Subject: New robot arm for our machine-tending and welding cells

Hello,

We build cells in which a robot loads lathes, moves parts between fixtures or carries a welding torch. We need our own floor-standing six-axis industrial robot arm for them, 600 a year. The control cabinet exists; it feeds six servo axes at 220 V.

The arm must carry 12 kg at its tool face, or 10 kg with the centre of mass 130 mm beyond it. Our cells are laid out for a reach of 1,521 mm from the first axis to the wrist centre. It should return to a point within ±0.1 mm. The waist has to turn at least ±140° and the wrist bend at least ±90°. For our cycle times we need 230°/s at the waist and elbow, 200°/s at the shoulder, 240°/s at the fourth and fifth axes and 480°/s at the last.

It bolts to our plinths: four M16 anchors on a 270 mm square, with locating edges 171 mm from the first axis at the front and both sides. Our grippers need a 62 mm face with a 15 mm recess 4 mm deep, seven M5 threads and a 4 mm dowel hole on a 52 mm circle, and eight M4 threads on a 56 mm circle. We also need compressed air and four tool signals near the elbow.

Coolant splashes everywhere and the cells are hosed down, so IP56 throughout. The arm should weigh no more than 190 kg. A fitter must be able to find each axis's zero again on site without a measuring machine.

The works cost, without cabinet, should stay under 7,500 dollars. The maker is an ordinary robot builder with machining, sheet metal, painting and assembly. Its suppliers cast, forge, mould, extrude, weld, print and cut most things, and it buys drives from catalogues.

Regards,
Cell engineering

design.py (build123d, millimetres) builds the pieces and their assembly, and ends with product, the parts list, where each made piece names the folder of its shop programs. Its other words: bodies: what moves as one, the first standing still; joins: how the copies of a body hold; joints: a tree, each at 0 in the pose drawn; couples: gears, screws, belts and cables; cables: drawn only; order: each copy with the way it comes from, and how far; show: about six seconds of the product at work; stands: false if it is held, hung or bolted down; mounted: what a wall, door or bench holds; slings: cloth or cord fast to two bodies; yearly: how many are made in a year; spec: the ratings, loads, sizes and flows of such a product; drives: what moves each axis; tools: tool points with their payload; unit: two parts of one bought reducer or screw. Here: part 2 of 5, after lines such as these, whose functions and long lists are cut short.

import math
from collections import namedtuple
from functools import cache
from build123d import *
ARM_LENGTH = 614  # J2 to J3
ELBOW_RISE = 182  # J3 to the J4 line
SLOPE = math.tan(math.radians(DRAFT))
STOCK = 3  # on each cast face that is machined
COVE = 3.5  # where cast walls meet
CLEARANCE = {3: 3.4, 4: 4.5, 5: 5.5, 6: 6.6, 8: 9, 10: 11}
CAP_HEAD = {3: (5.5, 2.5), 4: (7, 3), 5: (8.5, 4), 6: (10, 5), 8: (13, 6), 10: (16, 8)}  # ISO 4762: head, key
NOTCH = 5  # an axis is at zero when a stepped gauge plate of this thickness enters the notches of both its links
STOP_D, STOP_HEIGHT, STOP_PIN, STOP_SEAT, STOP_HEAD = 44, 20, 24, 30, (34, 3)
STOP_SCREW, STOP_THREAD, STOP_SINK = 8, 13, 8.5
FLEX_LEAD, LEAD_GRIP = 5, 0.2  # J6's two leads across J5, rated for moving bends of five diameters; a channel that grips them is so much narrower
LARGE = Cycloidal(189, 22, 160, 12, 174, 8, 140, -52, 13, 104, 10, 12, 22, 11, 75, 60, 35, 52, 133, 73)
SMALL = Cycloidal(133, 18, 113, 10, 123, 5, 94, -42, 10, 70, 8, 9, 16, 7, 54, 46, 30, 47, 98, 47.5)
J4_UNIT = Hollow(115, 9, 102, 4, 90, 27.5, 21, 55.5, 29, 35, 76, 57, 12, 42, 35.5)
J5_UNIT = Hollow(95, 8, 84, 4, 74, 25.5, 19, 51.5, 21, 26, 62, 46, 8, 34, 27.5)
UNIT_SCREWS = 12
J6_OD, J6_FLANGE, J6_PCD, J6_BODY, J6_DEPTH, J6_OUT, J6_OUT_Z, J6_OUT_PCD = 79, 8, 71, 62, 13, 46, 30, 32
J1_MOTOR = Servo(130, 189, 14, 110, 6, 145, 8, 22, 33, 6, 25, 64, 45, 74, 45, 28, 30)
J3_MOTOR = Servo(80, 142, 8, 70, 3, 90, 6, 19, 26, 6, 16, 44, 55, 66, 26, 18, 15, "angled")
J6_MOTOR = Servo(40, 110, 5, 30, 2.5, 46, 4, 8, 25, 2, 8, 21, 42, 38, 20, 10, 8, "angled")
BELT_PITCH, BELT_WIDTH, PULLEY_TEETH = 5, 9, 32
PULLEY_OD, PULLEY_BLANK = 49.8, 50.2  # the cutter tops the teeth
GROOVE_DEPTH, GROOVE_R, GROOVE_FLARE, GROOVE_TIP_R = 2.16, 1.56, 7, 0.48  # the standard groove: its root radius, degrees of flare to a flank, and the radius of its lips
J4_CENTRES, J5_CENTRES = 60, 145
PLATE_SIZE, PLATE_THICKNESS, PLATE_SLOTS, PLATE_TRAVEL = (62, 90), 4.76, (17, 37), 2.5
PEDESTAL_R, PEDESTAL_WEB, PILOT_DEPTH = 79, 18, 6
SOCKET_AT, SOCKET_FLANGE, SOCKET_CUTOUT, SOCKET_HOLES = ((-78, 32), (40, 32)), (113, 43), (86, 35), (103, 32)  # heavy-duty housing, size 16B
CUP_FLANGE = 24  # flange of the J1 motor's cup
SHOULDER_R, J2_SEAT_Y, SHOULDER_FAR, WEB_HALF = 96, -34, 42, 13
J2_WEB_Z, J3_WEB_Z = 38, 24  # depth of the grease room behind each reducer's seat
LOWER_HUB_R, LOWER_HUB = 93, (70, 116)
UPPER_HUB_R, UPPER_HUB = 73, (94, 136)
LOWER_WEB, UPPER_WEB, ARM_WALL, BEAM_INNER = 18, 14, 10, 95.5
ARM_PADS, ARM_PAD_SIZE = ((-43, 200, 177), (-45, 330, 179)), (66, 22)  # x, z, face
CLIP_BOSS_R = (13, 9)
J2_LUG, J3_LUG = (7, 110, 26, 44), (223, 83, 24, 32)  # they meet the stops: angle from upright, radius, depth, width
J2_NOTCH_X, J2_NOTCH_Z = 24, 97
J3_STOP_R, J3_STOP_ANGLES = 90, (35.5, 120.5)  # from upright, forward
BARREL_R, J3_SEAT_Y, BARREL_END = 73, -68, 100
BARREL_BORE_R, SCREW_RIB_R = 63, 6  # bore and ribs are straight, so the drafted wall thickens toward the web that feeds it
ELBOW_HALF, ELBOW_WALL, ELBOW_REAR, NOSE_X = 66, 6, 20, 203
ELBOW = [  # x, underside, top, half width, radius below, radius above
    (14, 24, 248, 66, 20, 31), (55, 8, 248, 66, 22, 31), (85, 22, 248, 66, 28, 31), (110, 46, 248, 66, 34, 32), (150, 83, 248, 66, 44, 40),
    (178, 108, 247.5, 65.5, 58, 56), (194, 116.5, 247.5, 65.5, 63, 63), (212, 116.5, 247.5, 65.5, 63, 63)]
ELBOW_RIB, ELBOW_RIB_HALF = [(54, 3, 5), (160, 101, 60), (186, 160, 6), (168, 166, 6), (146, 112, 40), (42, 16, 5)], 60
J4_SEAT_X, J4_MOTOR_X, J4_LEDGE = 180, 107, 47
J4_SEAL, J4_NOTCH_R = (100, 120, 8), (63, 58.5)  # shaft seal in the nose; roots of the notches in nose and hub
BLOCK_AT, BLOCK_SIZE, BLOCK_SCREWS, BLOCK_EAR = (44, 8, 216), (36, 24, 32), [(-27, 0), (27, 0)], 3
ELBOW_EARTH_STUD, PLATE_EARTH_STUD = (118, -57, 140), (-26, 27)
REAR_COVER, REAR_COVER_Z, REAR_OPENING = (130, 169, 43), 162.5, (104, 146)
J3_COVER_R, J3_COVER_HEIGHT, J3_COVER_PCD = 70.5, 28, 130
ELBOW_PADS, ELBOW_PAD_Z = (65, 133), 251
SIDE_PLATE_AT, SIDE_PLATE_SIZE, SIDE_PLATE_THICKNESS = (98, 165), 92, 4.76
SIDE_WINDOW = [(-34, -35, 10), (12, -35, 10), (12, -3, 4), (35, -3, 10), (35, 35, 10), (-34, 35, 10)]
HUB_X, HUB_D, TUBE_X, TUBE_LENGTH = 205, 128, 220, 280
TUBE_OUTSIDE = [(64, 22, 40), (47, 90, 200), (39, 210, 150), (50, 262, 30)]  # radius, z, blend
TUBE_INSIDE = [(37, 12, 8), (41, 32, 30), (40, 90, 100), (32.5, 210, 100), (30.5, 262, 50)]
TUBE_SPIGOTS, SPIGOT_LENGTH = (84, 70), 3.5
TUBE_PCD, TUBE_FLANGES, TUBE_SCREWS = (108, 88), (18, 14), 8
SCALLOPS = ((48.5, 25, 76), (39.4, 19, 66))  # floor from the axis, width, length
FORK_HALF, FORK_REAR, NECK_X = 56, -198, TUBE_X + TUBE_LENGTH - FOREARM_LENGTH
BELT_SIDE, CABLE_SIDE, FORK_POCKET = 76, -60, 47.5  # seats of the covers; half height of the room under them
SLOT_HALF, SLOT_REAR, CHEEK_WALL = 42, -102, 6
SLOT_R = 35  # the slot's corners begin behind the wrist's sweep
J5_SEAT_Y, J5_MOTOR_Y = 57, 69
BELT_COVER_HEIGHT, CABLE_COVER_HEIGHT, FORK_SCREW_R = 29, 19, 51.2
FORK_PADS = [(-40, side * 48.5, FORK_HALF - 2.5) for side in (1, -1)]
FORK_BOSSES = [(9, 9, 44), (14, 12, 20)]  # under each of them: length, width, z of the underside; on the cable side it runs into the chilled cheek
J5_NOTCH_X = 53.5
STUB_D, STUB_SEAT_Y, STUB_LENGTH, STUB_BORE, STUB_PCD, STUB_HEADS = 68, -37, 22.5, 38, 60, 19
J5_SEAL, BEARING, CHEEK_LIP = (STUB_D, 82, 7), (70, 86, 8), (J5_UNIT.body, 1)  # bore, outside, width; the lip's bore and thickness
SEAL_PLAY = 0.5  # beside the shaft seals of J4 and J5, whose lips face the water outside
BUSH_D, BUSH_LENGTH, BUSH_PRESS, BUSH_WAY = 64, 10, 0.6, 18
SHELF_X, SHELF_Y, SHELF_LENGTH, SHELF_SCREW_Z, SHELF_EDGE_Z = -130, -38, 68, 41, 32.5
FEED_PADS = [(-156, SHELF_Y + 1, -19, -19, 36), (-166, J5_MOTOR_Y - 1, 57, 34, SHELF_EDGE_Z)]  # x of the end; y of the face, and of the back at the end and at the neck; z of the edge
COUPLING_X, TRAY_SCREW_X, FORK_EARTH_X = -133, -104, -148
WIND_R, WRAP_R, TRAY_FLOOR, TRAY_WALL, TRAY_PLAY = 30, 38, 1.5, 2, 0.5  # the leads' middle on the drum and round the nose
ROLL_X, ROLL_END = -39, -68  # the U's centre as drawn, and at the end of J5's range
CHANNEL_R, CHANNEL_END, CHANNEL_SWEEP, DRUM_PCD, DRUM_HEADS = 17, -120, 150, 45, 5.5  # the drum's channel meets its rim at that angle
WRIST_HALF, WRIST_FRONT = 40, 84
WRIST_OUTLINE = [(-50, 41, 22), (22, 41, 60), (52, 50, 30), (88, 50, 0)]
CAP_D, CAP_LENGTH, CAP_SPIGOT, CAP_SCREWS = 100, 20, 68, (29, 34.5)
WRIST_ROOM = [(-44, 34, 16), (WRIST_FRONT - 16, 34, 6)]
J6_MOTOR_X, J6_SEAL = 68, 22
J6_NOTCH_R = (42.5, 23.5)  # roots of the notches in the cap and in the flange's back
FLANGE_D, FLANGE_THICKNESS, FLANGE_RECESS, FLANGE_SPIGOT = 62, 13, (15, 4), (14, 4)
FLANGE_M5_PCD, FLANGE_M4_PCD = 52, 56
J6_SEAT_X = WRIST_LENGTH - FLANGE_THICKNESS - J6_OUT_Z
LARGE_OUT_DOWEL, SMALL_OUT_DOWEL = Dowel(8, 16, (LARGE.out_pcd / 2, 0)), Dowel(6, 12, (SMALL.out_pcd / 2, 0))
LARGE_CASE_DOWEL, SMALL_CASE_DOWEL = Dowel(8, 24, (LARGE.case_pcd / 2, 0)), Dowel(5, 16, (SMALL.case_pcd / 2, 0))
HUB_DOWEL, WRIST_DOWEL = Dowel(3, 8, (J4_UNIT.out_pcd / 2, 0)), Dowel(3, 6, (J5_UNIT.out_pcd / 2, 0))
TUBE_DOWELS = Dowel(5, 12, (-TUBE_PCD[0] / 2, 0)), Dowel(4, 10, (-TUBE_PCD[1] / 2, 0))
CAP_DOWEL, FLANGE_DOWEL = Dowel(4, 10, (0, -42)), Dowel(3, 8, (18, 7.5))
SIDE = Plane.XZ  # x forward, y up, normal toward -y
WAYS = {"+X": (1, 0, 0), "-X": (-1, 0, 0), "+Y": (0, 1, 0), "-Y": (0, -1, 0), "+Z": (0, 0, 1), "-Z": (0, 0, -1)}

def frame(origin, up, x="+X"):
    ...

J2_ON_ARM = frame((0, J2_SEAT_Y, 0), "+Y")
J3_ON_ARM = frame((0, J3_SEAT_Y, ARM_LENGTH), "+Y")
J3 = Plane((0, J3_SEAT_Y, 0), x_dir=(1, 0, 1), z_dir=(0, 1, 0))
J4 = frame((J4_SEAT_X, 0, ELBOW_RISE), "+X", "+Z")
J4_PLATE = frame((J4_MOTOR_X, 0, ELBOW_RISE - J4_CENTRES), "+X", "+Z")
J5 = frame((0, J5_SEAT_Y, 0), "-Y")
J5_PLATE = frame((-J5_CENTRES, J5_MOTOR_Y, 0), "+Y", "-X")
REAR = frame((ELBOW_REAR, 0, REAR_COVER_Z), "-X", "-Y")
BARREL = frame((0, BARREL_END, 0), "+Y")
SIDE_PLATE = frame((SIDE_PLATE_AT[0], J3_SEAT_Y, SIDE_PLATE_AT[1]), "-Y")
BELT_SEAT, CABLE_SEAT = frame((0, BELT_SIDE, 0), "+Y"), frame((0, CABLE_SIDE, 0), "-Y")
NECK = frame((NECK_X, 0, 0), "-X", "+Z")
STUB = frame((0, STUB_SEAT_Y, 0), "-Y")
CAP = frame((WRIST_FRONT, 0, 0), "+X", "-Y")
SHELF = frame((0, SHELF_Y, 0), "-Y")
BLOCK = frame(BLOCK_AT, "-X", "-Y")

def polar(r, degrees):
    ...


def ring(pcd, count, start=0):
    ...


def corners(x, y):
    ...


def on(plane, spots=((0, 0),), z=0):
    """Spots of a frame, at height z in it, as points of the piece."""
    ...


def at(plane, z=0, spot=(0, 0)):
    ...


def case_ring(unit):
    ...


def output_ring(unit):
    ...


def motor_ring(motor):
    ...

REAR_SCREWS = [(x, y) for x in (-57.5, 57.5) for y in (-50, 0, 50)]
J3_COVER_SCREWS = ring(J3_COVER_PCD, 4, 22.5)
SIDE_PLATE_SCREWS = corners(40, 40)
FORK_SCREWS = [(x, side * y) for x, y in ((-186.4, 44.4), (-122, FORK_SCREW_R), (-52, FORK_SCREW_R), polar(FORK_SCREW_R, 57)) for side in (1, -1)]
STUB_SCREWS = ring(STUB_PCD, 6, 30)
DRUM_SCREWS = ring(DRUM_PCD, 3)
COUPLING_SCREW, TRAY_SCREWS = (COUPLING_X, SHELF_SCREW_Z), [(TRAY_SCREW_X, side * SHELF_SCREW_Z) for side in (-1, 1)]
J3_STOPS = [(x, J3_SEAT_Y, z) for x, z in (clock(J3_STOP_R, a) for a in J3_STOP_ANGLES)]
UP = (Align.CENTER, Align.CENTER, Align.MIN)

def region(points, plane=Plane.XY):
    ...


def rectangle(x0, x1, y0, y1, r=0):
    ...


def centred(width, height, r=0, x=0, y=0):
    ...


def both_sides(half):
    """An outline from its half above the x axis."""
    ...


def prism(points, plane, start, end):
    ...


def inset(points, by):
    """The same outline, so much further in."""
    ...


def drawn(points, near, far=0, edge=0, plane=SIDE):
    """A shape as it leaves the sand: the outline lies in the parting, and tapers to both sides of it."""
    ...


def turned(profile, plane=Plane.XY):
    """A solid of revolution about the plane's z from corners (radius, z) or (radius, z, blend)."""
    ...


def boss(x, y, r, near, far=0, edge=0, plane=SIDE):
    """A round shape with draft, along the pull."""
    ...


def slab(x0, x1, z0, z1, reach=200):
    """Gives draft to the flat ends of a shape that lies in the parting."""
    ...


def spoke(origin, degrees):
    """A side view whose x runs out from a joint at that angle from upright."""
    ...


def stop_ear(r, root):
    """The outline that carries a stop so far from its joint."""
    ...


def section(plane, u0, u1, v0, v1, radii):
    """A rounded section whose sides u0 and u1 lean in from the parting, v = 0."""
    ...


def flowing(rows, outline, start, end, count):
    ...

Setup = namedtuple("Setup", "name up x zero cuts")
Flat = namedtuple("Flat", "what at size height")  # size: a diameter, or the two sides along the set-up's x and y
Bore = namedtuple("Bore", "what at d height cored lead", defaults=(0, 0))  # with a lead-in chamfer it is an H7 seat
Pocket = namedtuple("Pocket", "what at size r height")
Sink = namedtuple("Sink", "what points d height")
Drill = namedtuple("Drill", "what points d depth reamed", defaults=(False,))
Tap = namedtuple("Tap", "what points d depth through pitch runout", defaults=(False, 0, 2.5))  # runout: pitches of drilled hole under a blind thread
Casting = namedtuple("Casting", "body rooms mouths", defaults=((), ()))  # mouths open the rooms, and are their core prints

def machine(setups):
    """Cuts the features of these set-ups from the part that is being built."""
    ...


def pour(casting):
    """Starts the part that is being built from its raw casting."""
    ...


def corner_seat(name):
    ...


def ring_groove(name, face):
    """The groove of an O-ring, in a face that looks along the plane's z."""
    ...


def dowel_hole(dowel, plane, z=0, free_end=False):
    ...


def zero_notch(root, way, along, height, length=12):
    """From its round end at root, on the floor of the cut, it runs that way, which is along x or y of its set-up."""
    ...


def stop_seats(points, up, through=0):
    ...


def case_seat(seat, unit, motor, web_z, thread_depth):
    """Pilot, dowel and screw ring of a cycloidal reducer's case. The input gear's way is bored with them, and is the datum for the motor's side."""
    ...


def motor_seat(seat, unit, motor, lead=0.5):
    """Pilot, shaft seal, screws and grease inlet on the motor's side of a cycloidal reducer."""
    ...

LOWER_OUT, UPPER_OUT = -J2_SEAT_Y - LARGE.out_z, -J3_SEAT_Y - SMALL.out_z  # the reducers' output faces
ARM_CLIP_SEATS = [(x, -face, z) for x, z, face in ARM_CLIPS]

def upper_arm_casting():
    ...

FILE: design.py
UPPER_ARM_SETUPS = [
    Setup("inner side", "+Y", "+Z", (0, -LOWER_OUT, ARM_LENGTH / 2), [
        Pocket("where the gate was", (0, -LOWER_HUB[1] - 1, -LOWER_HUB_R - 7), (16, 64), 8, LOWER_HUB[1] - LOWER_HUB[0] + 1),
        Bore("room for the J2 case", (0, PILOT_DEPTH - LOWER_OUT, 0), LARGE.pilot + 4, LOWER_OUT - PILOT_DEPTH - LOWER_HUB[0], LARGE.out - 2 * STOCK - 2),
        Bore("J2 output pilot", (0, -LOWER_OUT, 0), LARGE.out, PILOT_DEPTH, 0, 1),
        Bore("room for the J3 case", (0, PILOT_DEPTH - UPPER_OUT, ARM_LENGTH), SMALL.pilot + 4, UPPER_OUT - PILOT_DEPTH - UPPER_HUB[0], SMALL.out - 2 * STOCK - 2),
        Bore("J3 output pilot", (0, -UPPER_OUT, ARM_LENGTH), SMALL.out, PILOT_DEPTH, 0, 1),
        dowel_hole(LARGE_OUT_DOWEL, J2_ON_ARM, LARGE.out_z),
        dowel_hole(SMALL_OUT_DOWEL, J3_ON_ARM, SMALL.out_z),
        zero_notch((J2_NOTCH_X, J2_SEAT_Y - 11, J2_NOTCH_Z - 6), "+Z", "x", 6, J2_LUG[2] + 10),
        zero_notch((-SMALL.od / 2, -UPPER_HUB[0] - 16, ARM_LENGTH), "-X", "y", 16),
        Drill("J2 output screws", on(J2_ON_ARM, output_ring(LARGE), LARGE.out_z), CLEARANCE[10], LOWER_WEB + STOCK),
        Drill("J3 output screws", on(J3_ON_ARM, output_ring(SMALL), SMALL.out_z), CLEARANCE[8], UPPER_WEB + STOCK)]),
    Setup("outer side", "-Y", "+Z", (0, -LOWER_OUT, ARM_LENGTH / 2), [
        Bore("seat of the J2 output screws", (0, -LOWER_OUT - LOWER_WEB, 0), 126, STOCK + 1),
        Bore("seat of the J3 output screws", (0, -UPPER_OUT - UPPER_WEB, ARM_LENGTH), 88, STOCK + 1),
        Tap("J2 grease outlet", [(0, -LOWER_OUT - LOWER_WEB, 0)], 8, LOWER_WEB, True, 1),
        Tap("J3 grease outlet", [(0, -UPPER_OUT - UPPER_WEB, ARM_LENGTH)], 8, UPPER_WEB, True, 1),
        *(Pocket("accessory pad", (x, -face, z), (ARM_PAD_SIZE[1] + 8, ARM_PAD_SIZE[0] + 8), 8, STOCK) for x, z, face in ARM_PADS),
        Tap("accessory screws", [(x + dx, -face, z) for x, z, face in ARM_PADS for dx in (-20, 20)], 6, 7),
        *(Sink("seat of a conduit clip", [seat], 2 * r + 1, STOCK) for seat, r in zip(ARM_CLIP_SEATS, CLIP_BOSS_R)),
        Tap("conduit clips", ARM_CLIP_SEATS, 6, 10)])]


def make_upper_arm():
    with BuildPart() as arm:
        pour(upper_arm_casting())
        machine(UPPER_ARM_SETUPS)
    return arm.part


# ---------------------------------------------------------------- elbow
J4_SEAL_X = NOSE_X - J4_SEAL[2] - SEAL_PLAY


def elbow_section(wall):
    def outline(x, low, top, half, r_low, r_top):
        plane = Plane((x, 0, 0), x_dir=(0, 0, 1), z_dir=(-1, 0, 0))
        return section(plane, low + 1.4 * wall, top - wall, wall - half, half - wall, (r_top - wall, r_low - wall, r_low - wall, r_top - wall))
    return outline


def elbow_casting():
    (px, pz), plate_z = SIDE_PLATE_AT, J4_PLATE.origin.Z
    with BuildPart() as body:
        add(flowing(ELBOW, elbow_section(0), ELBOW[0][0], ELBOW[-1][0], 12) & slab(ELBOW_REAR - STOCK - 1.5, NOSE_X + STOCK + 1.5, -50, 300, 100))
        add(boss(0, 0, BARREL_R, STOCK - J3_SEAT_Y, BARREL_END + STOCK))
        fillet(body.edges(Select.NEW), COVE)
        add(drawn(centred(SIDE_PLATE_SIZE + 3, SIDE_PLATE_SIZE + 3, 9, px, pz), STOCK - J3_SEAT_Y))
        add(boss(*J3_STOPS[0][::2], STOP_D / 2 + 2, STOCK - J3_SEAT_Y))
        add(drawn(stop_ear(J3_STOP_R, 56), STOCK - J3_SEAT_Y, plane=spoke((0, 0, 0), J3_STOP_ANGLES[1])))
        add(drawn(ELBOW_RIB, ELBOW_RIB_HALF, ELBOW_RIB_HALF, 3))
        for x in ELBOW_PADS:
            add(drawn(rectangle(x - 14, x + 14, 226, ELBOW_PAD_Z + STOCK + 1, 4), 52, 52, 2.5))
        add(drawn(rectangle(NOSE_X - 15, NOSE_X + STOCK, ELBOW_RISE + 60, ELBOW_RISE + J4_NOTCH_R[0] + 6, 3), 9, 9, 2))  # pad for the zero notch
    ledge = J4_MOTOR_X + PLATE_THICKNESS - STOCK
    lugs = [prism(centred(12, 42, 5, x, 14), BLOCK, -11, STOCK) for x, _ in BLOCK_SCREWS]  # they hang from the roof
    with BuildPart() as room:
        add(flowing(ELBOW, elbow_section(ELBOW_WALL), ELBOW_REAR + 13, J4_SEAT_X - 20, 9))
        add(turned(rectangle(0, BARREL_R - 2, -20, SMALL.motor_z + 10), J3), mode=Mode.SUBTRACT)  # wall round the J3 reducer
        for side in (1, -1):  # ledges for the J4 motor plate
            add(prism(rectangle(ledge, ledge + 16, plate_z - J4_LEDGE / 2, plate_z + J4_LEDGE / 2), SIDE, side * 32.5, side * 70), mode=Mode.SUBTRACT)
        add(prism(rectangle(ELBOW_REAR, 74, 44, 88.5, 6), SIDE, 17, 70), mode=Mode.SUBTRACT)  # metal behind the upper J3 stop
        for x, z in SIDE_PLATE_SCREWS:  # and behind the side plate's screws
            add(boss(px + x, pz + z, 6.5, 12, plane=SIDE.offset(55)), mode=Mode.SUBTRACT)
    nose = turned([(0, -30), (J4_UNIT.body / 2 - STOCK, -30), (J4_UNIT.body / 2 - STOCK, STOCK), (J4_UNIT.od / 2 - 2, STOCK), (J4_UNIT.od / 2 - 2, 60), (0, 60)], J4)
    rear = drawn(rectangle(-22, 52, REAR_COVER_Z - REAR_OPENING[1] / 2 - 2, REAR_COVER_Z + REAR_OPENING[1] / 2 - 1), REAR_OPENING[0] / 2, REAR_OPENING[0] / 2, 14)
    window = drawn([(px + x, pz + z, r) for x, z, r in SIDE_WINDOW], 45, plane=SIDE.offset(45))
    screw_ribs = [turned(rectangle(0, SCREW_RIB_R, -130, 0), BARREL.shift_origin(spot).offset(STOCK)) for spot in on(BARREL, J3_COVER_SCREWS)]
    web, rim_z = SMALL.motor_z + STOCK, BARREL_END + STOCK - J3_SEAT_Y
    motor_room = turned([(0, web), (BARREL_BORE_R, web), (BARREL_BORE_R, rim_z), (BARREL_BORE_R - (200 - rim_z) * SLOPE, 200), (0, 200)], J3).cut(*screw_ribs)
    j3_room = turned([(0, -28), (SMALL.cavity / 2, -28), (SMALL.cavity / 2 + 1.2, J3_WEB_Z, 4), (0, J3_WEB_Z)], J3)
    return Casting(body.part, [room.part.cut(*lugs)], [nose & slab(100, NOSE_X + 32, 50, 300, 100), rear.cut(*lugs), window, motor_room, j3_room])


ELBOW_SETUPS = [
    Setup("reducer side", "-Y", "+X", at(J3), [
        Flat("J3 reducer face and side pad", (40, J3_SEAT_Y, 70), (240, 300), STOCK),
        *case_seat(J3, SMALL, J3_MOTOR, J3_WEB_Z, 14),
        *stop_seats(J3_STOPS, "-Y"),
        zero_notch((-SMALL.od / 2, J3_SEAT_Y + 10, 0), "-X", "x", 10),
        Pocket("bare seat of the earth lug", Vector(ELBOW_EARTH_STUD) + (-4, 0, 10), (26, 36), 5, ELBOW_EARTH_STUD[1] - J3_SEAT_Y),
        Tap("earth lug", [ELBOW_EARTH_STUD], 5, 9),
        Tap("side plate screws", on(SIDE_PLATE, SIDE_PLATE_SCREWS), 4, 8)]),
    Setup("motor side", "+Y", "+X", at(BARREL), [
        Flat("face of the J3 motor cover", at(BARREL), 2 * BARREL_R + 10, STOCK),
        Bore("way in for the face mill", at(J3, SMALL.motor_z - 1), 67, STOCK + 2),
        Flat("J3 motor face", at(J3, SMALL.motor_z), 114, STOCK),
        *motor_seat(J3, SMALL, J3_MOTOR),
        Tap("cover screws", on(BARREL, J3_COVER_SCREWS), 4, 9)]),
    Setup("nose", "+X", "+Z", at(J4), [
        Flat("end of the nose", at(J4, NOSE_X - J4_SEAT_X), 142, STOCK + 2),
        Bore("J4 reducer face", at(J4), J4_UNIT.od + 1, NOSE_X - J4_SEAT_X, J4_UNIT.body - 2 * STOCK),
        Bore("seat of the J4 seal", (J4_SEAL_X, 0, ELBOW_RISE), J4_SEAL[1], NOSE_X - J4_SEAL_X, J4_UNIT.od + 1, 0.5),
        zero_notch((NOSE_X - 8, 0, ELBOW_RISE + J4_NOTCH_R[0]), "+Z", "x", 8),
        Bore("J4 reducer pilot", at(J4, -21), J4_UNIT.body, 21, J4_UNIT.body - 2 * STOCK, corner_seat("J4 case")),
        Tap("J4 reducer screws", on(J4, ring(J4_UNIT.pcd, UNIT_SCREWS)), 4, 12.5)]),
    Setup("rear", "-X", "+Z", at(REAR), [
        Flat("face of the rear cover", at(REAR, 0, (0, 3)), (REAR_COVER[1] + 8, 150), STOCK + 2),
        Pocket("ledges of the J4 motor plate", at(J4_PLATE, PLATE_THICKNESS), (PLATE_SIZE[0] + 2, PLATE_SIZE[1] + 3), 8, STOCK),
        Tap("motor plate screws", on(J4_PLATE, corners(*PLATE_SLOTS), PLATE_THICKNESS), 4, 9),
        Sink("seats of the plug block", on(BLOCK, BLOCK_SCREWS), 15.875, STOCK),
        Tap("plug block", on(BLOCK, BLOCK_SCREWS), 4, 11, True),
        Tap("cover screws", on(REAR, REAR_SCREWS), 4, 9)]),
    Setup("top", "+Z", "+X", (0, 0, ELBOW_PAD_Z), [
        Flat("accessory pads", (100, 0, ELBOW_PAD_Z), (120, 120), STOCK + 2),
        Tap("accessory screws", [(x, y, ELBOW_PAD_Z) for x in ELBOW_PADS for y in (-42, 42)], 5, 6)])]


def make_elbow_housing():
    with BuildPart() as elbow:
        pour(elbow_casting())
        machine(ELBOW_SETUPS)
    return elbow.part


# ---------------------------------------------------------------- cast covers: the seat is z = 0
# sink 0: open notches; ramp: length of the slope at its rear end; side: its outline seen from the side, where the two ends differ.
Cover = namedtuple("Cover", "outline height edge screws screw seat sink ramp side", defaults=(0, ()))
COVER_WALL = 4.5
FORK_OUTLINE = both_sides([(FORK_REAR, FORK_HALF, 28), (FORK_HALF, FORK_HALF, FORK_HALF)])
REAR_END = REAR_COVER[1] / 2
REAR_LID = Cover(centred(*REAR_COVER[:2], 30), REAR_COVER[2], 30, REAR_SCREWS, 4, 12, 0,
                 side=[(-REAR_END - 0.2, -10), (REAR_END + 0.2, -10), (REAR_END - 0.4, 15, 32), (51, REAR_COVER[2], 70), (1 - REAR_END, REAR_COVER[2], 32)])
J3_LID = Cover(centred(2 * J3_COVER_R, 2 * J3_COVER_R, J3_COVER_R), J3_COVER_HEIGHT, 14, J3_COVER_SCREWS, 4, 12, 12.7)
BELT_LID = Cover(inset(FORK_OUTLINE, 1.6), BELT_COVER_HEIGHT, 16, FORK_SCREWS, 3, 8, 9.525)
CABLE_LID = BELT_LID._replace(height=CABLE_COVER_HEIGHT, edge=11, seat=5, ramp=50)


def cover_casting(cover):
    under = Plane.XY.offset(-STOCK)

    def shell(wall):
        if cover.side:
            half = cover.outline[1][0] - wall
            dome = drawn(rectangle(-half, half, -100, 100), 60, plane=under).intersect(prism(inset(cover.side, wall), Plane.YZ, -80, 80)).solid()
            return dome.fillet(cover.edge - wall, [edge for edge in dome.edges() if abs(edge.center().X) > half / 2 and edge.center().Z > 1 - STOCK])
        whole = drawn(inset(cover.outline, wall), cover.height + STOCK - wall, edge=cover.edge - wall, plane=under)
        if not cover.ramp:
            return whole
        rear, low, high = FORK_REAR - 5, cover.seat + 1 - wall, cover.height + 2 - wall
        return whole - prism([(rear, low), (rear + 1.3 * cover.ramp, high), (rear, high)], SIDE, -80, 80)

    with BuildPart() as room:
        add(shell(COVER_WALL))
        for x, y in cover.screws:
            add(boss(x, y, cover.screw + 5, 0, cover.height + STOCK + 1, plane=Plane.XY.offset(cover.height)), mode=Mode.SUBTRACT)
    return Casting(shell(0), [room.part], [drawn(inset(cover.outline, 16), 0, 20, plane=under)])


def cover_setups(cover):
    xs, ys = ([point[k] for point in inset(cover.outline, -14)] for k in (0, 1))
    return [Setup("seat", "-Z", "+X", (0, 0, 0), [
                Flat("sealing face", ((min(xs) + max(xs)) / 2, 0, 0), (max(xs) - min(xs), max(ys) - min(ys)), STOCK),
                Drill("screw holes", on(Plane.XY, cover.screws), CLEARANCE[cover.screw], cover.seat + 1)]),
            Setup("crown", "+Z", "+X", (0, 0, 0), [
                Sink("screw heads", on(Plane.XY, cover.screws, cover.seat), cover.sink, cover.height - cover.seat)] if cover.sink else [
                Pocket("notch for a screw's head", (x + math.copysign(5, x), y, cover.seat), (20, 10), 5, cover.height - cover.seat) for x, y in cover.screws])]


def make_cover(cover):
    with BuildPart() as lid:
        pour(cover_casting(cover))
        machine(cover_setups(cover))
    return lid.part


def make_elbow_rear_cover():
    return make_cover(REAR_LID)


def make_j3_motor_cover():
    return make_cover(J3_LID)


def make_belt_cover():
    return make_cover(BELT_LID)


def make_cable_cover():
    return make_cover(CABLE_LID)


# ---------------------------------------------------------------- forearm tube: z from the J4 hub to the fork
def tube_casting():
    start, end = -SPIGOT_LENGTH - STOCK - 1, TUBE_LENGTH + SPIGOT_LENGTH + STOCK + 1
    body = turned([(0, start - 1), (TUBE_OUTSIDE[0][0], start - 1), *TUBE_OUTSIDE, (TUBE_OUTSIDE[-1][0], end + 1), (0, end + 1)])
    bore = turned([(0, start - 41), (TUBE_INSIDE[0][0], start - 41), *TUBE_INSIDE, (TUBE_INSIDE[-1][0], end + 41), (0, end + 41)])
    return Casting(body & slab(-100, 100, start, end, 70), [], [bore & slab(-100, 100, start - 40, end + 40, 70)])


def spigot_end(d, z, way):
    """What the lathe takes from one end of the tube, as corners (radius, z)."""
    tip, r = z + way * SPIGOT_LENGTH, (d - 0.08) / 2
    return [(0, tip), (r - 0.5, tip), (r, tip - way * 0.5), (r, z), (70, z), (70, tip + way * 8), (0, tip + way * 8)]

def scallop_setup(up):
    (rear_floor, rear_width, rear_length), (front_floor, front_width, front_length) = SCALLOPS
    out = Vector(WAYS[up])
    return Setup("scallops, " + up, up, "+Z", (0, 0, 0), [
        Pocket("rear scallop", out * rear_floor + (0, 0, TUBE_FLANGES[0] + rear_length / 2), (rear_length, rear_width), 5, 16),
        Pocket("front scallop", out * front_floor + (0, 0, TUBE_LENGTH - TUBE_FLANGES[1] - front_length / 2), (front_length, front_width), 5, 11)])


SCALLOP_SETUPS = [scallop_setup(up) for up in ("+X", "+Y", "-X", "-Y")]  # and again, turned by half a quarter
TUBE_UPRIGHT = Plane.XY.rotated((0, 0, -180 / TUBE_SCREWS))  # x is up in the forearm
TUBE_SETUPS = [
    Setup("rear flange", "-Z", "+X", (0, 0, 0), [
        Drill("hub screws", on(Plane.XY, ring(TUBE_PCD[0], TUBE_SCREWS)), CLEARANCE[6], TUBE_FLANGES[0]),
        dowel_hole(TUBE_DOWELS[0], TUBE_UPRIGHT, free_end=True)]),
    Setup("front flange", "+Z", "+X", (0, 0, TUBE_LENGTH), [
        Drill("fork screws", on(Plane.XY, ring(TUBE_PCD[1], TUBE_SCREWS), TUBE_LENGTH), CLEARANCE[5], TUBE_FLANGES[1]),
        dowel_hole(TUBE_DOWELS[1], TUBE_UPRIGHT, TUBE_LENGTH, free_end=True)])]


def make_forearm_tube():
    with BuildPart() as tube:
        pour(tube_casting())
        add(turned(spigot_end(TUBE_SPIGOTS[0], 0, -1)), mode=Mode.SUBTRACT)
        add(turned(spigot_end(TUBE_SPIGOTS[1], TUBE_LENGTH, 1)), mode=Mode.SUBTRACT)
        for cut in SCALLOP_SETUPS[0].cuts:
            with PolarLocations(0, TUBE_SCREWS):
                add(prism(centred(*cut.size, cut.r), frame(cut.at, "+X", "+Z"), 0, cut.height), mode=Mode.SUBTRACT)
        machine(TUBE_SETUPS)
    return tube.part


# ---------------------------------------------------------------- fork
NECK_ROWS = [(NECK_X - 6, 50.5, 50, 50, 48), (NECK_X + 4, 50.5, 50, 50, 48), (-206, 52.5, 54, 61, 38), (-172, 55.3, 58.5, 73, 14)]  # x, half height, cable side, belt side, radius
J5_FACE_Y = J5_SEAT_Y - J5_UNIT.flange  # the reducer comes in from outside and seats with its output side
J5_SEAL_Y = -SLOT_HALF - CHEEK_LIP[1]
BEARING_Y = J5_SEAL_Y - J5_SEAL[2]  # the floor of the bearing's seat, which its outer ring doesn't touch


def neck_section(x, half, near, far, r):
    return section(Plane((x, 0, 0), x_dir=(0, 0, 1), z_dir=(-1, 0, 0)), -half, half, -near, far, (r, r, r, r))


def fork_casting():
    wall, pocket = SLOT_HALF + CHEEK_WALL, inset(FORK_OUTLINE, FORK_HALF - FORK_POCKET)
    with BuildPart() as body:
        add(drawn(FORK_OUTLINE, STOCK - CABLE_SIDE, BELT_SIDE + STOCK))
        add(flowing(NECK_ROWS, neck_section, NECK_ROWS[0][0], NECK_ROWS[-1][0], 7) & slab(NECK_X - STOCK - 1.2, 0, -90, 90, 90))
        add(drawn(rectangle(FORK_HALF - 6, J5_NOTCH_X + 7, -8, 8, 2), STOCK - CABLE_SIDE))  # rib for the zero notch
    cheeks = prism(centred(100, 100, 49), SIDE, -J5_FACE_Y - STOCK, STOCK - CABLE_SIDE)
    with BuildPart() as room:
        add(prism(pocket, SIDE, -BELT_SIDE, -CABLE_SIDE))
        add(prism(both_sides([(80, wall), (SLOT_REAR - CHEEK_WALL, wall, SLOT_R + CHEEK_WALL)]), Plane.XY, -60, 60), mode=Mode.SUBTRACT)  # wall of the slot
        add(cheeks, mode=Mode.SUBTRACT)  # seats in both cheeks
        for side in (1, -1):  # shelves for the couplings, and ledges for the J5 motor plate
            add(prism(centred(SHELF_LENGTH, 20, 0, SHELF_X, side * (SHELF_EDGE_Z + 10)), SHELF, -15, STOCK), mode=Mode.SUBTRACT)
            add(prism(centred(62, 20, 0, -J5_CENTRES, side * (SHELF_EDGE_Z + 10)), SIDE, -J5_MOTOR_Y - STOCK, 12 - J5_MOTOR_Y), mode=Mode.SUBTRACT)
            for x, face, back, root, z in FEED_PADS:
                add(prism([(FORK_REAR, face), (x, face), (x, back), (FORK_REAR, root)], Plane.XY, side * z, side * FORK_HALF), mode=Mode.SUBTRACT)
        for (x, y, z), (length, width, low) in zip(FORK_PADS, FORK_BOSSES):  # metal under the accessory screws
            add(prism(centred(length, width, 0, x, y), Plane.XY, low, z), mode=Mode.SUBTRACT)
    slot = prism(rectangle(SLOT_REAR, 110, -SLOT_HALF, SLOT_HALF, SLOT_R), Plane.XY, -90, 90) & slab(-200, 104, -82, 82, 60)
    neck = turned([(0, 45), (29, 45), (29, -8, 10), (40, -36, 10), (40, -46), (0, -46)], NECK) & slab(NECK_X - 36, 0, -90, 90, 60)
    belt_mouth = drawn(pocket, 0, 26, plane=SIDE.offset(-BELT_SIDE))
    cable_mouth = drawn(pocket, 26, plane=SIDE.offset(-CABLE_SIDE)) - cheeks
    lip_r, seal_r = CHEEK_LIP[0] / 2 - STOCK, J5_SEAL[1] / 2 - STOCK
    seats = turned([(0, -60), (lip_r, -60), (lip_r, STOCK - J5_SEAL_Y), (seal_r, STOCK - J5_SEAL_Y), (seal_r, 66), (0, 66)], SIDE)
    return Casting(body.part, [room.part, seats], [slot, neck, belt_mouth, cable_mouth])


FORK_SETUPS = [
    Setup("belt side", "+Y", "+X", at(BELT_SEAT), [
        Flat("face of the belt cover", at(BELT_SEAT, 0, (-72, 0)), (280, 130), STOCK),
        Bore("J5 reducer face", (0, J5_FACE_Y, 0), J5_UNIT.od + 1, BELT_SIDE - J5_FACE_Y, J5_UNIT.body - 2 * STOCK),
        Bore("J5 reducer pilot", (0, SLOT_HALF - 1, 0), J5_UNIT.body, J5_FACE_Y - SLOT_HALF + 1, J5_UNIT.body - 2 * STOCK, corner_seat("J5 case")),
        Pocket("ledges of the J5 motor plate", at(J5_PLATE), (PLATE_SIZE[0] + 8, PLATE_SIZE[1] + 3), 5, BELT_SIDE - J5_MOTOR_Y),
        Tap("J5 reducer screws", on(J5, ring(J5_UNIT.pcd, UNIT_SCREWS), J5_UNIT.flange), J5_UNIT.screw, J5_FACE_Y - SLOT_HALF, True),
        Tap("motor plate screws", on(J5_PLATE, corners(*PLATE_SLOTS)), 4, 9),
        Tap("cover screws", on(BELT_SEAT, FORK_SCREWS), 3, 8)]),
    Setup("cable side", "-Y", "+X", at(CABLE_SEAT), [
        Flat("face of the cable cover", at(CABLE_SEAT, 0, (-72, 0)), (280, 130), STOCK),
        Bore("lip behind the J5 seal", (0, 1 - SLOT_HALF, 0), CHEEK_LIP[0], 1 - SLOT_HALF - J5_SEAL_Y + STOCK, CHEEK_LIP[0] - 2 * STOCK),
        Bore("seat of the support bearing", (0, BEARING_Y, 0), BEARING[1], BEARING_Y - CABLE_SIDE, J5_SEAL[1] - 2 * STOCK, 0.5),
        Bore("seat of the J5 seal", (0, J5_SEAL_Y, 0), J5_SEAL[1], J5_SEAL[2], CHEEK_LIP[0], 0.5),
        *(Pocket("shelf", at(SHELF, 0, (SHELF_X, side * 38.5)), (SHELF_LENGTH + 8, 16), 5, STOCK) for side in (1, -1)),
        Tap("couplings and tray", on(SHELF, [COUPLING_SCREW, *TRAY_SCREWS]), 4, 9.5),
        Tap("earth lug", on(SHELF, [(FORK_EARTH_X, -SHELF_SCREW_Z)]), 5, 9),
        zero_notch((J5_NOTCH_X, 1 - SLOT_HALF, 0), "+X", "x", 1 - SLOT_HALF - CABLE_SIDE),
        Tap("cover screws", on(CABLE_SEAT, FORK_SCREWS), 3, 8)]),
    Setup("neck", "-X", "+Y", at(NECK), [
        Flat("face of the neck", at(NECK), (120, 120), STOCK + 2),
        Bore("seat of the bush", at(NECK, -BUSH_WAY), BUSH_D, BUSH_WAY, 58),
        Bore("pilot for the tube", at(NECK, -SPIGOT_LENGTH - 0.5), TUBE_SPIGOTS[1], SPIGOT_LENGTH + 0.5, BUSH_D, 0.5),
        ring_groove("Neck", NECK),
        dowel_hole(TUBE_DOWELS[1], NECK),
        Tap("tube screws", on(NECK, ring(TUBE_PCD[1], TUBE_SCREWS, 22.5)), 5, 13)]),
    Setup("top", "+Z", "+X", (0, 0, FORK_HALF), [
        Sink("accessory seats", FORK_PADS, 9.525, STOCK),
        Tap("accessory screws", FORK_PADS, 3, 5)])]


def make_fork():
    with BuildPart() as fork:
        pour(fork_casting())
        machine(FORK_SETUPS)
    return fork.part


# ---------------------------------------------------------------- wrist body
J5_OUT_Y, WRIST_WEB, WRIST_WAY = J5_SEAT_Y - J5_UNIT.out_z, 9, 54
J5_OUTPUT = frame((0, J5_OUT_Y, 0), "+Y")


def wrist_casting():
    body = drawn(both_sides(WRIST_OUTLINE), WRIST_HALF + STOCK, WRIST_HALF + STOCK, 10)
    room = prism(both_sides(WRIST_ROOM), SIDE, -26.5, 30)
    front = turned(rectangle(0, CAP_SPIGOT / 2 - STOCK, -24, 45), CAP) & slab(0, WRIST_FRONT + 36, -60, 60, 50)
    return Casting(body, [room.fillet(5, room.faces().filter_by(SIDE).edges())], [front, boss(0, 0, WRIST_WAY / 2 - STOCK, 45, plane=SIDE.offset(20))])


WRIST_SETUPS = [
    Setup("reducer side", "+Y", "+X", (0, WRIST_HALF, 0), [
        Flat("side", (19, WRIST_HALF, 0), (150, 110), STOCK),
        Bore("J5 output pilot", (0, J5_OUT_Y, 0), J5_UNIT.out, WRIST_HALF - J5_OUT_Y, 0, 0.3),
        Bore("room for the reducer's shaft", (0, J5_OUT_Y - 2, 0), J5_UNIT.shaft + 4, 2),
        Bore("datum for the bearing side", (0, J5_OUT_Y - 13, 0), 16, 11, 0, 0.3),
        ring_groove("J5 face", J5_OUTPUT),
        dowel_hole(WRIST_DOWEL, J5, J5_UNIT.out_z),
        Drill("J5 output screws", on(J5, output_ring(J5_UNIT), J5_UNIT.out_z), CLEARANCE[4], WRIST_WEB + STOCK)]),
    Setup("bearing side", "-Y", "+X", (0, -WRIST_HALF, 0), [
        Flat("side", (19, -WRIST_HALF, 0), (150, 110), STOCK),
        Bore("way to the screws", (0, -29, 0), WRIST_WAY, WRIST_HALF - 29, WRIST_WAY - 2 * STOCK - 1),
        Bore("pilot of the stub", at(STUB), STUB_D, WRIST_HALF + STUB_SEAT_Y, WRIST_WAY, 0.3),
        Tap("stub screws", on(STUB, STUB_SCREWS), 3, 8, True),
        zero_notch((J5_NOTCH_X - NOTCH / 2, 5 - WRIST_HALF, 0), "+X", "x", 5, 13),
        Bore("seat of the J5 output screws", (0, J5_OUT_Y - WRIST_WEB, 0), WRIST_WAY, STOCK)]),
    Setup("front", "+X", "+Y", at(CAP), [
        Flat("face of the wrist cap", at(CAP), (100, 116), STOCK + 1),
        Bore("pilot for the wrist cap", at(CAP, -19), CAP_SPIGOT, 19, CAP_SPIGOT - 2 * STOCK, corner_seat("Cap")),
        dowel_hole(CAP_DOWEL, CAP),
        Tap("cap screws", on(CAP, corners(*CAP_SCREWS)), 4, 10)])]


def make_wrist_body():
    with BuildPart() as wrist:
        pour(wrist_casting())
        machine(WRIST_SETUPS)
    return wrist.part


# ---------------------------------------------------------------- turned pieces: outside and bore as corners (radius, z), z rising
Turned = namedtuple("Turned", "outside bore")
FIT = 0.02  # a spigot's radius lies so far under its bore's


def spun(shape):
    first, last = shape.outside[0][1], shape.outside[-1][1]
    bore = shape.bore if shape.bore[0][1] == first else [(0, first), *shape.bore]
    return turned([*shape.outside, *([] if bore[-1][1] == last else [(0, last)]), *bore[::-1]])


def cup_shape():
    r, pilot, seat, seal, top = LARGE.od / 2, LARGE.pilot / 2, J1_MOTOR.pilot / 2, LARGE.seal / 2, LARGE.motor_z
    floor, step, spigot = top - J1_MOTOR.pilot_length - 1, LARGE.pilot_length + 1, pilot - 0.05
    return Turned([(r - 1, 0), (r, 1), (r, CUP_FLANGE - 1), (r - 1, CUP_FLANGE), (spigot, CUP_FLANGE), (spigot, top - 1), (spigot - 1, top)],
                  [(pilot + 1, 0), (pilot, 1), (pilot, step), (LARGE.cavity / 2, step), (LARGE.cavity / 2, 38), (20, 38), (20, floor - 7.5), (seal, floor - 7.5),
                   (seal, floor - 0.5), (seal + 0.5, floor), (seat, floor), (seat, top - corner_seat("Large motor")), (seat + corner_seat("Large motor"), top)])


CUP = cup_shape()
CUP_RING_Z, RING_GROOVE = CUP_FLANGE + 7, (2.7, 1.55)  # width and depth for a cord of 2
CUP_PORTS = [(LARGE.grease_r, 0), (-LARGE.grease_r, 0)]
CUP_SETUPS = [Setup("motor side", "+Z", "+X", (0, 0, LARGE.motor_z), [
    Drill("reducer screws", on(Plane.XY, case_ring(LARGE), CUP_FLANGE), CLEARANCE[8], CUP_FLANGE),
    Tap("motor screws", on(Plane.XY, motor_ring(J1_MOTOR), LARGE.motor_z), 8, 14),
    Drill("dowel hole", on(Plane.XY, [LARGE_CASE_DOWEL.spot], CUP_FLANGE), LARGE_CASE_DOWEL.d, CUP_FLANGE, True),
    Tap("grease inlet and vent", on(Plane.XY, CUP_PORTS, LARGE.motor_z), 8, 10, pitch=1),
    Drill("grease ways", on(Plane.XY, CUP_PORTS, LARGE.motor_z), 5, LARGE.motor_z - LARGE.pilot_length - 1)])]


def make_j1_motor_cup():
    with BuildPart() as cup:
        add(spun(CUP))
        add(turned(centred(2 * RING_GROOVE[1], RING_GROOVE[0], 0, LARGE.pilot / 2, CUP_RING_Z)), mode=Mode.SUBTRACT)
        machine(CUP_SETUPS)
    return cup.part


HUB_LENGTH, HUB_SEAT = TUBE_X - HUB_X, J4_SEAT_X + J4_UNIT.out_z - HUB_X
HUB_FLOOR = HUB_LENGTH - 4
LINER_D, LINER_BORE, LINER_FLANGE, LINER_PCD, LINER_LENGTH = 27, 23, (49, 3), 42, 110  # it reaches past the pulley and its screws
LINER_SCREWS = ring(LINER_PCD, 3, 60)
HUB_TIP, HUB_TRACK = J4_SEAL_X - HUB_X - 0.5, J4_SEAL[0] / 2  # the J4 seal runs on this collar, which is hard anodised
HUB = Turned([(HUB_TRACK - 0.6, HUB_TIP), (HUB_TRACK, HUB_TIP + 1.6), (HUB_TRACK, 0),
              (HUB_D / 2 - 1, 0), (HUB_D / 2, 1), (HUB_D / 2, HUB_LENGTH - 0.5), (HUB_D / 2 - 0.5, HUB_LENGTH)],
             [(J4_UNIT.body / 2 + 1, HUB_TIP), (J4_UNIT.body / 2 + 1, HUB_SEAT - 2), (J4_UNIT.out / 2 + 0.3, HUB_SEAT - 2), (J4_UNIT.out / 2, HUB_SEAT - 1.7),
              (J4_UNIT.out / 2, HUB_SEAT), (18.5, HUB_SEAT), (18.5, HUB_SEAT + 2), (LINER_D / 2 + 0.1, HUB_SEAT + 2),
              (LINER_D / 2 + 0.1, HUB_FLOOR - 0.5), (LINER_D / 2 + 0.6, HUB_FLOOR), (TUBE_SPIGOTS[0] / 2, HUB_FLOOR), (TUBE_SPIGOTS[0] / 2, HUB_LENGTH - 0.5),
              (TUBE_SPIGOTS[0] / 2 + 0.5, HUB_LENGTH)])
HUB_FRONT, HUB_BACK = frame((0, 0, HUB_LENGTH), "+Z"), frame((0, 0, HUB_SEAT), "-Z")
HUB_SETUPS = [Setup("reducer side", "-Z", "+X", (0, 0, 0), [
    ring_groove("J4 face", HUB_BACK),
    dowel_hole(HUB_DOWEL, Plane.XY, HUB_SEAT),
    zero_notch((J4_NOTCH_R[1], 0, 8), "+X", "x", 8)]), Setup("tube side", "+Z", "+X", (0, 0, HUB_LENGTH), [
    dowel_hole(TUBE_DOWELS[0], HUB_FRONT),
    ring_groove("Hub", HUB_FRONT),
    Drill("J4 output screws", on(Plane.XY, output_ring(J4_UNIT), HUB_FLOOR), CLEARANCE[4], HUB_FLOOR - HUB_SEAT),
    Tap("tube screws", on(Plane.XY, ring(TUBE_PCD[0], TUBE_SCREWS, 22.5), HUB_LENGTH), 6, HUB_LENGTH, True),
    Tap("cable tube screws", on(Plane.XY, LINER_SCREWS, HUB_FLOOR), 3, HUB_FLOOR - HUB_SEAT, True)])]


def make_j4_hub():
    with BuildPart() as hub:
        add(spun(HUB))
        machine(HUB_SETUPS)
    return hub.part


def stop_pin_shape():  # z = 0 on the casting's face
    r, head, top = STOP_PIN / 2 - FIT, STOP_HEAD[0] / 2, STOP_HEIGHT + STOP_HEAD[1]
    hole, sink = CLEARANCE[STOP_SCREW] / 2, CAP_HEAD[STOP_SCREW][0] / 2 + 0.5
    return Turned([(r - 0.5, -STOP_SEAT), (r, 0.5 - STOP_SEAT), (r, STOP_HEIGHT), (head, STOP_HEIGHT), (head, top - 0.5), (head - 0.5, top)],
                  [(hole, -STOP_SEAT), (hole, top - STOP_SINK), (sink, top - STOP_SINK), (sink, top)])


STOP_PIN_SHAPE = stop_pin_shape()


def make_stop_pin():
    with BuildPart() as pin:
        add(spun(STOP_PIN_SHAPE))
    return pin.part


LINER = Turned([(LINER_D / 2 - 0.5, -LINER_LENGTH), (LINER_D / 2, 0.5 - LINER_LENGTH), (LINER_D / 2, 0), (LINER_FLANGE[0] / 2, 0), (LINER_FLANGE[0] / 2, LINER_FLANGE[1])],
               [(LINER_BORE / 2 + 0.7, -LINER_LENGTH), (LINER_BORE / 2, 0.7 - LINER_LENGTH), (LINER_BORE / 2, LINER_FLANGE[1] - 1.5), (LINER_BORE / 2 + 1.5, LINER_FLANGE[1])])
LINER_SETUPS = [Setup("flange", "+Z", "+X", (0, 0, LINER_FLANGE[1]), [Drill("screw holes", on(Plane.XY, LINER_SCREWS, LINER_FLANGE[1]), CLEARANCE[3], LINER_FLANGE[1])])]


def make_j4_cable_tube():
    with BuildPart() as liner:
        add(spun(LINER))
        machine(LINER_SETUPS)
    return liner.part


# Driven pulleys, HTD 5M: z = 0 seats on the reducer's input end
Pulley = namedtuple("Pulley", "unit collar teeth_from teeth_to seat")
J4_PULLEY, J5_PULLEY = Pulley(J4_UNIT, 4, 12, 26, 26), Pulley(J5_UNIT, 5, -2.5, 8, 4.5)
PULLEY_HUB = 45


def pulley_shape(pulley):
    r, hub, recess, bore = PULLEY_BLANK / 2, PULLEY_HUB / 2, pulley.unit.in_d / 2, pulley.unit.bore / 2
    heads = [(pulley.unit.in_pcd / 2 + 4, z) for z in (pulley.seat, pulley.teeth_to) if pulley.seat < pulley.teeth_to]
    return Turned([(hub, -pulley.collar), (hub, pulley.teeth_from), (r, pulley.teeth_from), (r, pulley.teeth_to)],
                  [(recess + 0.3, -pulley.collar), (recess, 0.3 - pulley.collar), (recess, 0), (bore, 0), (bore, pulley.seat), *heads])


def pulley_setups(pulley):
    holes = Drill("screw holes", on(Plane.XY, ring(pulley.unit.in_pcd, 6), pulley.seat), CLEARANCE[3], pulley.seat)
    return [Setup("teeth and screw holes", "+Z", "+X", (0, 0, pulley.teeth_to), [holes])]


def pulley_teeth():
    """The toothed outline, four corners to a groove: a lip, two for the root, and a lip. The first groove lies on +x."""
    flare, half_pitch, root = math.radians(GROOVE_FLARE), math.pi / PULLEY_TEETH, PULLEY_OD / 2 - GROOVE_DEPTH
    half = GROOVE_R * math.tan(math.pi / 4 - flare / 2)
    flank = (PULLEY_OD / 2 - root * math.cos(half_pitch) - half * math.sin(half_pitch)) / math.cos(flare - half_pitch)
    side = [(root, half, GROOVE_R), (root + flank * math.cos(flare), half + flank * math.sin(flare), GROOVE_TIP_R)]
    groove = both_sides(side[::-1])[::-1]
    return [(x * c - y * s, x * s + y * c, r) for c, s in ring(2, PULLEY_TEETH) for x, y, r in groove]


def belt_grooves(start, end):
    add(rod(PULLEY_BLANK + 2, start, end) - prism(pulley_teeth(), Plane.XY, start, end), mode=Mode.SUBTRACT)


def make_driven_pulley(pulley):
    with BuildPart() as wheel:
        add(spun(pulley_shape(pulley)))
        belt_grooves(pulley.teeth_from, pulley.teeth_to)
        machine(pulley_setups(pulley))
    return wheel.part


def make_j4_pulley():
    return make_driven_pulley(J4_PULLEY)


def make_j5_pulley():
    return make_driven_pulley(J5_PULLEY)


def stub_shape():  # its pilot runs on as the seal's track
    track, journal, bore, seat = STUB_D / 2 - FIT, BEARING[0] / 2 + 0.01, STUB_BORE / 2, corner_seat("Stub")
    start = STUB_SEAT_Y - BEARING_Y
    shoulder = start + SEAL_PLAY + BEARING[2]
    return Turned([(track - seat, 0), (track, seat), (track, start), (journal - 0.5, start), (journal, start + 0.5), (journal, shoulder), (journal + 2, shoulder), (journal + 2, STUB_LENGTH)],
                  [(bore + 2, 0), (bore, 2), (bore, STUB_LENGTH - 0.5), (bore + 0.5, STUB_LENGTH)])


STUB_SHAPE = stub_shape()
STUB_SETUPS = [Setup("outer end", "+Z", "+X", (0, 0, STUB_LENGTH), [
    Sink("screw heads", on(Plane.XY, STUB_SCREWS, STUB_HEADS), 6.35, STUB_LENGTH - STUB_HEADS),
    Drill("screw holes", on(Plane.XY, STUB_SCREWS, STUB_HEADS), CLEARANCE[3], STUB_HEADS),
    Tap("drum screws", on(Plane.XY, DRUM_SCREWS, STUB_LENGTH), 3, 8)])]


def make_j5_stub():
    with BuildPart() as stub:
        add(spun(STUB_SHAPE))
        machine(STUB_SETUPS)
    return stub.part


CAP_BACK, CAP_SEAT, CAP_HEADS = J6_MOTOR_X - WRIST_FRONT, J6_SEAT_X - WRIST_FRONT, 9
CAP_FLOOR = CAP_SEAT - J6_DEPTH - 1
CAP_SEAL_Z = CAP_FLOOR - 7.5  # the shoulder of the J6 shaft seal
CAP_SHAPE = Turned(
    [(CAP_SPIGOT / 2 - FIT - 1, CAP_BACK), (CAP_SPIGOT / 2 - FIT, CAP_BACK + 1), (CAP_SPIGOT / 2 - FIT, 0), (CAP_D / 2 - 0.5, 0), (CAP_D / 2, 0.5), (CAP_D / 2, 11), (CAP_D / 2 - 6, CAP_LENGTH)],
    [(J6_MOTOR.pilot / 2 + 0.3, CAP_BACK), (J6_MOTOR.pilot / 2, CAP_BACK + 0.3), (J6_MOTOR.pilot / 2, CAP_BACK + 3), (8, CAP_BACK + 3), (8, CAP_SEAL_Z),
     (J6_SEAL / 2, CAP_SEAL_Z), (J6_SEAL / 2, CAP_FLOOR - 0.5), (J6_SEAL / 2 + 0.5, CAP_FLOOR),
     (J6_BODY / 2, CAP_FLOOR), (J6_BODY / 2, CAP_SEAT - corner_seat("J6 case")), (J6_BODY / 2 + corner_seat("J6 case"), CAP_SEAT),
     (J6_OD / 2 + 0.5, CAP_SEAT), (J6_OD / 2 + 0.5, CAP_LENGTH)])
CAP_SETUPS = [Setup("front", "+Z", "+X", (0, 0, CAP_LENGTH), [
    Sink("screw heads", on(Plane.XY, corners(*CAP_SCREWS), CAP_HEADS), 7.6, CAP_LENGTH - CAP_HEADS),
    Drill("screw holes", on(Plane.XY, corners(*CAP_SCREWS), CAP_HEADS), CLEARANCE[4], CAP_HEADS),
    Tap("J6 reducer screws", on(Plane.XY, ring(J6_PCD, 8, 22.5), CAP_SEAT), 4, 7.1, runout=1.5),  # the cap's O-ring seats behind them
    Tap("J6 motor screws", on(Plane.XY, motor_ring(J6_MOTOR), CAP_FLOOR), 4, CAP_FLOOR - CAP_BACK, True),
    zero_notch((0, J6_NOTCH_R[0], CAP_LENGTH - 12), "+Y", "y", 12)]), Setup("back", "-Z", "+X", (0, 0, 0), [
    dowel_hole(CAP_DOWEL, Plane.XY, free_end=True)])]


def make_wrist_cap():
    with BuildPart() as cap:
        add(spun(CAP_SHAPE))
        machine(CAP_SETUPS)
    return cap.part


FLANGE_HEADS = 7.5
FLANGE = Turned(
    [(FLANGE_SPIGOT[0] / 2 - FIT - 0.5, -FLANGE_SPIGOT[1]), (FLANGE_SPIGOT[0] / 2 - FIT, 0.5 - FLANGE_SPIGOT[1]), (FLANGE_SPIGOT[0] / 2 - FIT, 0), (FLANGE_D / 2 - 0.3, 0),
     (FLANGE_D / 2, 0.3), (FLANGE_D / 2, FLANGE_THICKNESS - 0.3), (FLANGE_D / 2 - 0.3, FLANGE_THICKNESS)],
    [(0, FLANGE_THICKNESS - FLANGE_RECESS[1]), (FLANGE_RECESS[0] / 2, FLANGE_THICKNESS - FLANGE_RECESS[1]), (FLANGE_RECESS[0] / 2, FLANGE_THICKNESS - 0.5),
     (FLANGE_RECESS[0] / 2 + 0.5, FLANGE_THICKNESS)])
FLANGE_SETUPS = [Setup("tool face", "+Z", "+X", (0, 0, FLANGE_THICKNESS), [
    Sink("screw heads", on(Plane.XY, ring(J6_OUT_PCD, 8), FLANGE_HEADS), 9.525, FLANGE_THICKNESS - FLANGE_HEADS),
    Drill("J6 output screws", on(Plane.XY, ring(J6_OUT_PCD, 8), FLANGE_HEADS), CLEARANCE[5], FLANGE_HEADS),
    Tap("M5 tool screws", on(Plane.XY, ring(FLANGE_M5_PCD, 8, 90)[1:], FLANGE_THICKNESS), 5, FLANGE_THICKNESS, True),
    Tap("M4 tool screws", on(Plane.XY, ring(FLANGE_M4_PCD, 8, 22.5), FLANGE_THICKNESS), 4, FLANGE_THICKNESS, True),
    Drill("dowel hole", on(Plane.XY, ring(FLANGE_M5_PCD, 8, 90)[:1], FLANGE_THICKNESS), 4, FLANGE_THICKNESS, True)]), Setup("back", "-Z", "+X", (0, 0, 0), [
    dowel_hole(FLANGE_DOWEL, Plane.XY),
    zero_notch((0, J6_NOTCH_R[1], 4), "+Y", "y", 4)])]  # through the back end of the tool's dowel hole


def make_tool_flange():
    with BuildPart() as flange:
        add(spun(FLANGE))
        machine(FLANGE_SETUPS)
    return flange.part


# ---------------------------------------------------------------- guides of J6's leads, sintered: z = 0 is the cable cover's seat
STUB_END, BEARING_END = CABLE_SIDE - STUB_SEAT_Y + STUB_LENGTH, CABLE_SIDE - BEARING_Y + SEAL_PLAY + BEARING[2]
LEADS_TOP, CHANNEL_HALF = TRAY_FLOOR + 2 * FLEX_LEAD, (FLEX_LEAD - LEAD_GRIP) / 2  # the two lie one on the other
DRUM_FLANGE_R, CHANNEL_CENTRE = WIND_R + FLEX_LEAD / 2, polar(WIND_R - CHANNEL_R, CHANNEL_END)
CHANNEL_START = tuple(a + b for a, b in zip(CHANNEL_CENTRE, polar(CHANNEL_R, CHANNEL_END - CHANNEL_SWEEP)))
ROLL_R = (WIND_R + WRAP_R) / 2


def make_lead_drum():
    barrel, pilot, top, (x, y) = WIND_R - FLEX_LEAD / 2, STUB_BORE / 2 - 0.15, LEADS_TOP + TRAY_PLAY, CHANNEL_START
    along = Pos(*CHANNEL_CENTRE) * Rot(0, 0, CHANNEL_END - CHANNEL_SWEEP)
    with BuildPart() as drum:
        add(turned([(0, STUB_END - 3), (pilot - 0.5, STUB_END - 3), (pilot, STUB_END - 2.5), (pilot, STUB_END), (DRUM_FLANGE_R, STUB_END), (DRUM_FLANGE_R, TRAY_FLOOR),
                    (barrel, TRAY_FLOOR), (barrel, top), (DRUM_FLANGE_R, top), (DRUM_FLANGE_R, top + 1.2), (0, top + 1.2)]))
        # the channel is open below, so that the drum is pressed down over the leads
        for low, sweep in ((TRAY_FLOOR, CHANNEL_SWEEP), (-5, CHANNEL_SWEEP - 55)):
            add(along * Solid.revolve(region(rectangle(CHANNEL_R - CHANNEL_HALF, CHANNEL_R + CHANNEL_HALF, low, LEADS_TOP), Plane.XZ), sweep, Axis.Z), mode=Mode.SUBTRACT)
        add(Rot(0, 0, CHANNEL_END - 38) * prism(rectangle(barrel - 1, WRAP_R, -5, 5), Plane.XY, -5, TRAY_FLOOR), mode=Mode.SUBTRACT)
        add(prism([(x - 1, y - 5.5), (pilot - 2.5, y - 5.5, 4), (pilot - 2.5, y + 3, 4), (x - 1, y + 3)], Plane.XY, -5, LEADS_TOP), mode=Mode.SUBTRACT)  # way out of the stub
        with Locations((0, 0, top + 1.2)), Locations(*DRUM_SCREWS):
            CounterBoreHole(CLEARANCE[3] / 2, 3.1, top + 1.2 - DRUM_HEADS)
    return drum.part


def make_lead_tray():
    inner, outer, half = DRUM_FLANGE_R + TRAY_PLAY, WRAP_R + CHANNEL_HALF + TRAY_WALL, ROLL_R + FLEX_LEAD / 2 + TRAY_PLAY
    top, leg, rear = LEADS_TOP + 1, CABLE_SIDE - SHELF_Y, ROLL_END - half
    low, beam = inner - 2 * half, SHELF_SCREW_Z + 5
    with BuildPart() as tray:
        extrude(region([(rear - TRAY_WALL, low - TRAY_WALL, half + TRAY_WALL), (0, low - TRAY_WALL), (0, inner + TRAY_WALL), (rear - TRAY_WALL, inner + TRAY_WALL, half + TRAY_WALL)]), top)
        extrude(region(both_sides([(ROLL_END + 4, outer), (outer, outer, outer)])), top)
        extrude(region(rectangle(0, FORK_POCKET - 1, -10, 10, 2)), TRAY_FLOOR)  # it rests on the cheek
        add(turned(rectangle(BEARING[1] / 2 - 3.5, BEARING[1] / 2 - 0.2, BEARING_END + SEAL_PLAY, 0.5)))  # pilot in the bearing's seat; it keeps the outer ring in
        extrude(region([(TRAY_SCREW_X, -beam), (ROLL_END, -beam), (ROLL_END, -WIND_R), (TRAY_SCREW_X, -10)]), TRAY_FLOOR)
        add(prism(rectangle(TRAY_SCREW_X, ROLL_END + 6, outer - 1, beam), Plane.XY, -8, TRAY_FLOOR))
        add(prism(rectangle(ROLL_END + 4, ROLL_END + 14, outer - TRAY_WALL, beam), Plane.XY, -8, 0))
        with Locations((0, 0, leg)), Locations(*TRAY_SCREWS):
            Cylinder(5, TRAY_FLOOR - leg, align=UP)
        add(prism([(rear, low, half), (0, low), (0, inner), (rear, inner, half)], Plane.XY, TRAY_FLOOR, top), mode=Mode.SUBTRACT)  # room for the U
        wrap = [prism(both_sides([(x, r), (r, r, r)]), Plane.XY, TRAY_FLOOR, top) for x, r in ((ROLL_END, WRAP_R + CHANNEL_HALF), (ROLL_END - 1, WRAP_R - CHANNEL_HALF))]
        add(wrap[0] - wrap[1], mode=Mode.SUBTRACT)  # channel that grips the leads
        Hole(inner)
        with Locations((0, 0, TRAY_FLOOR)), Locations(*TRAY_SCREWS):
            CounterBoreHole(CLEARANCE[4] / 2, 3.8, TRAY_FLOOR)
    return tray.part


# ---------------------------------------------------------------- plates and gaskets: the underside is z = 0
Plate = namedtuple("Plate", "thickness outline windows holes taps", defaults=((), (), ()))  # holes: (spots, diameter); taps: (spots, thread, pitch)


def shifted(spots, by):
    return [(x + by[0], y + by[1], *rest) for x, y, *rest in spots]


SOCKET_SCREWS = [spot for place in SOCKET_AT for spot in shifted(corners(SOCKET_HOLES[0] / 2, SOCKET_HOLES[1] / 2), place)]
BOARD_SIZE, BOARD_AT, BOARD_HOLES, BOARD_THICKNESS, BOARD_POST = (70, 36), (-36, 0), corners(31, 14), 1.6, 8
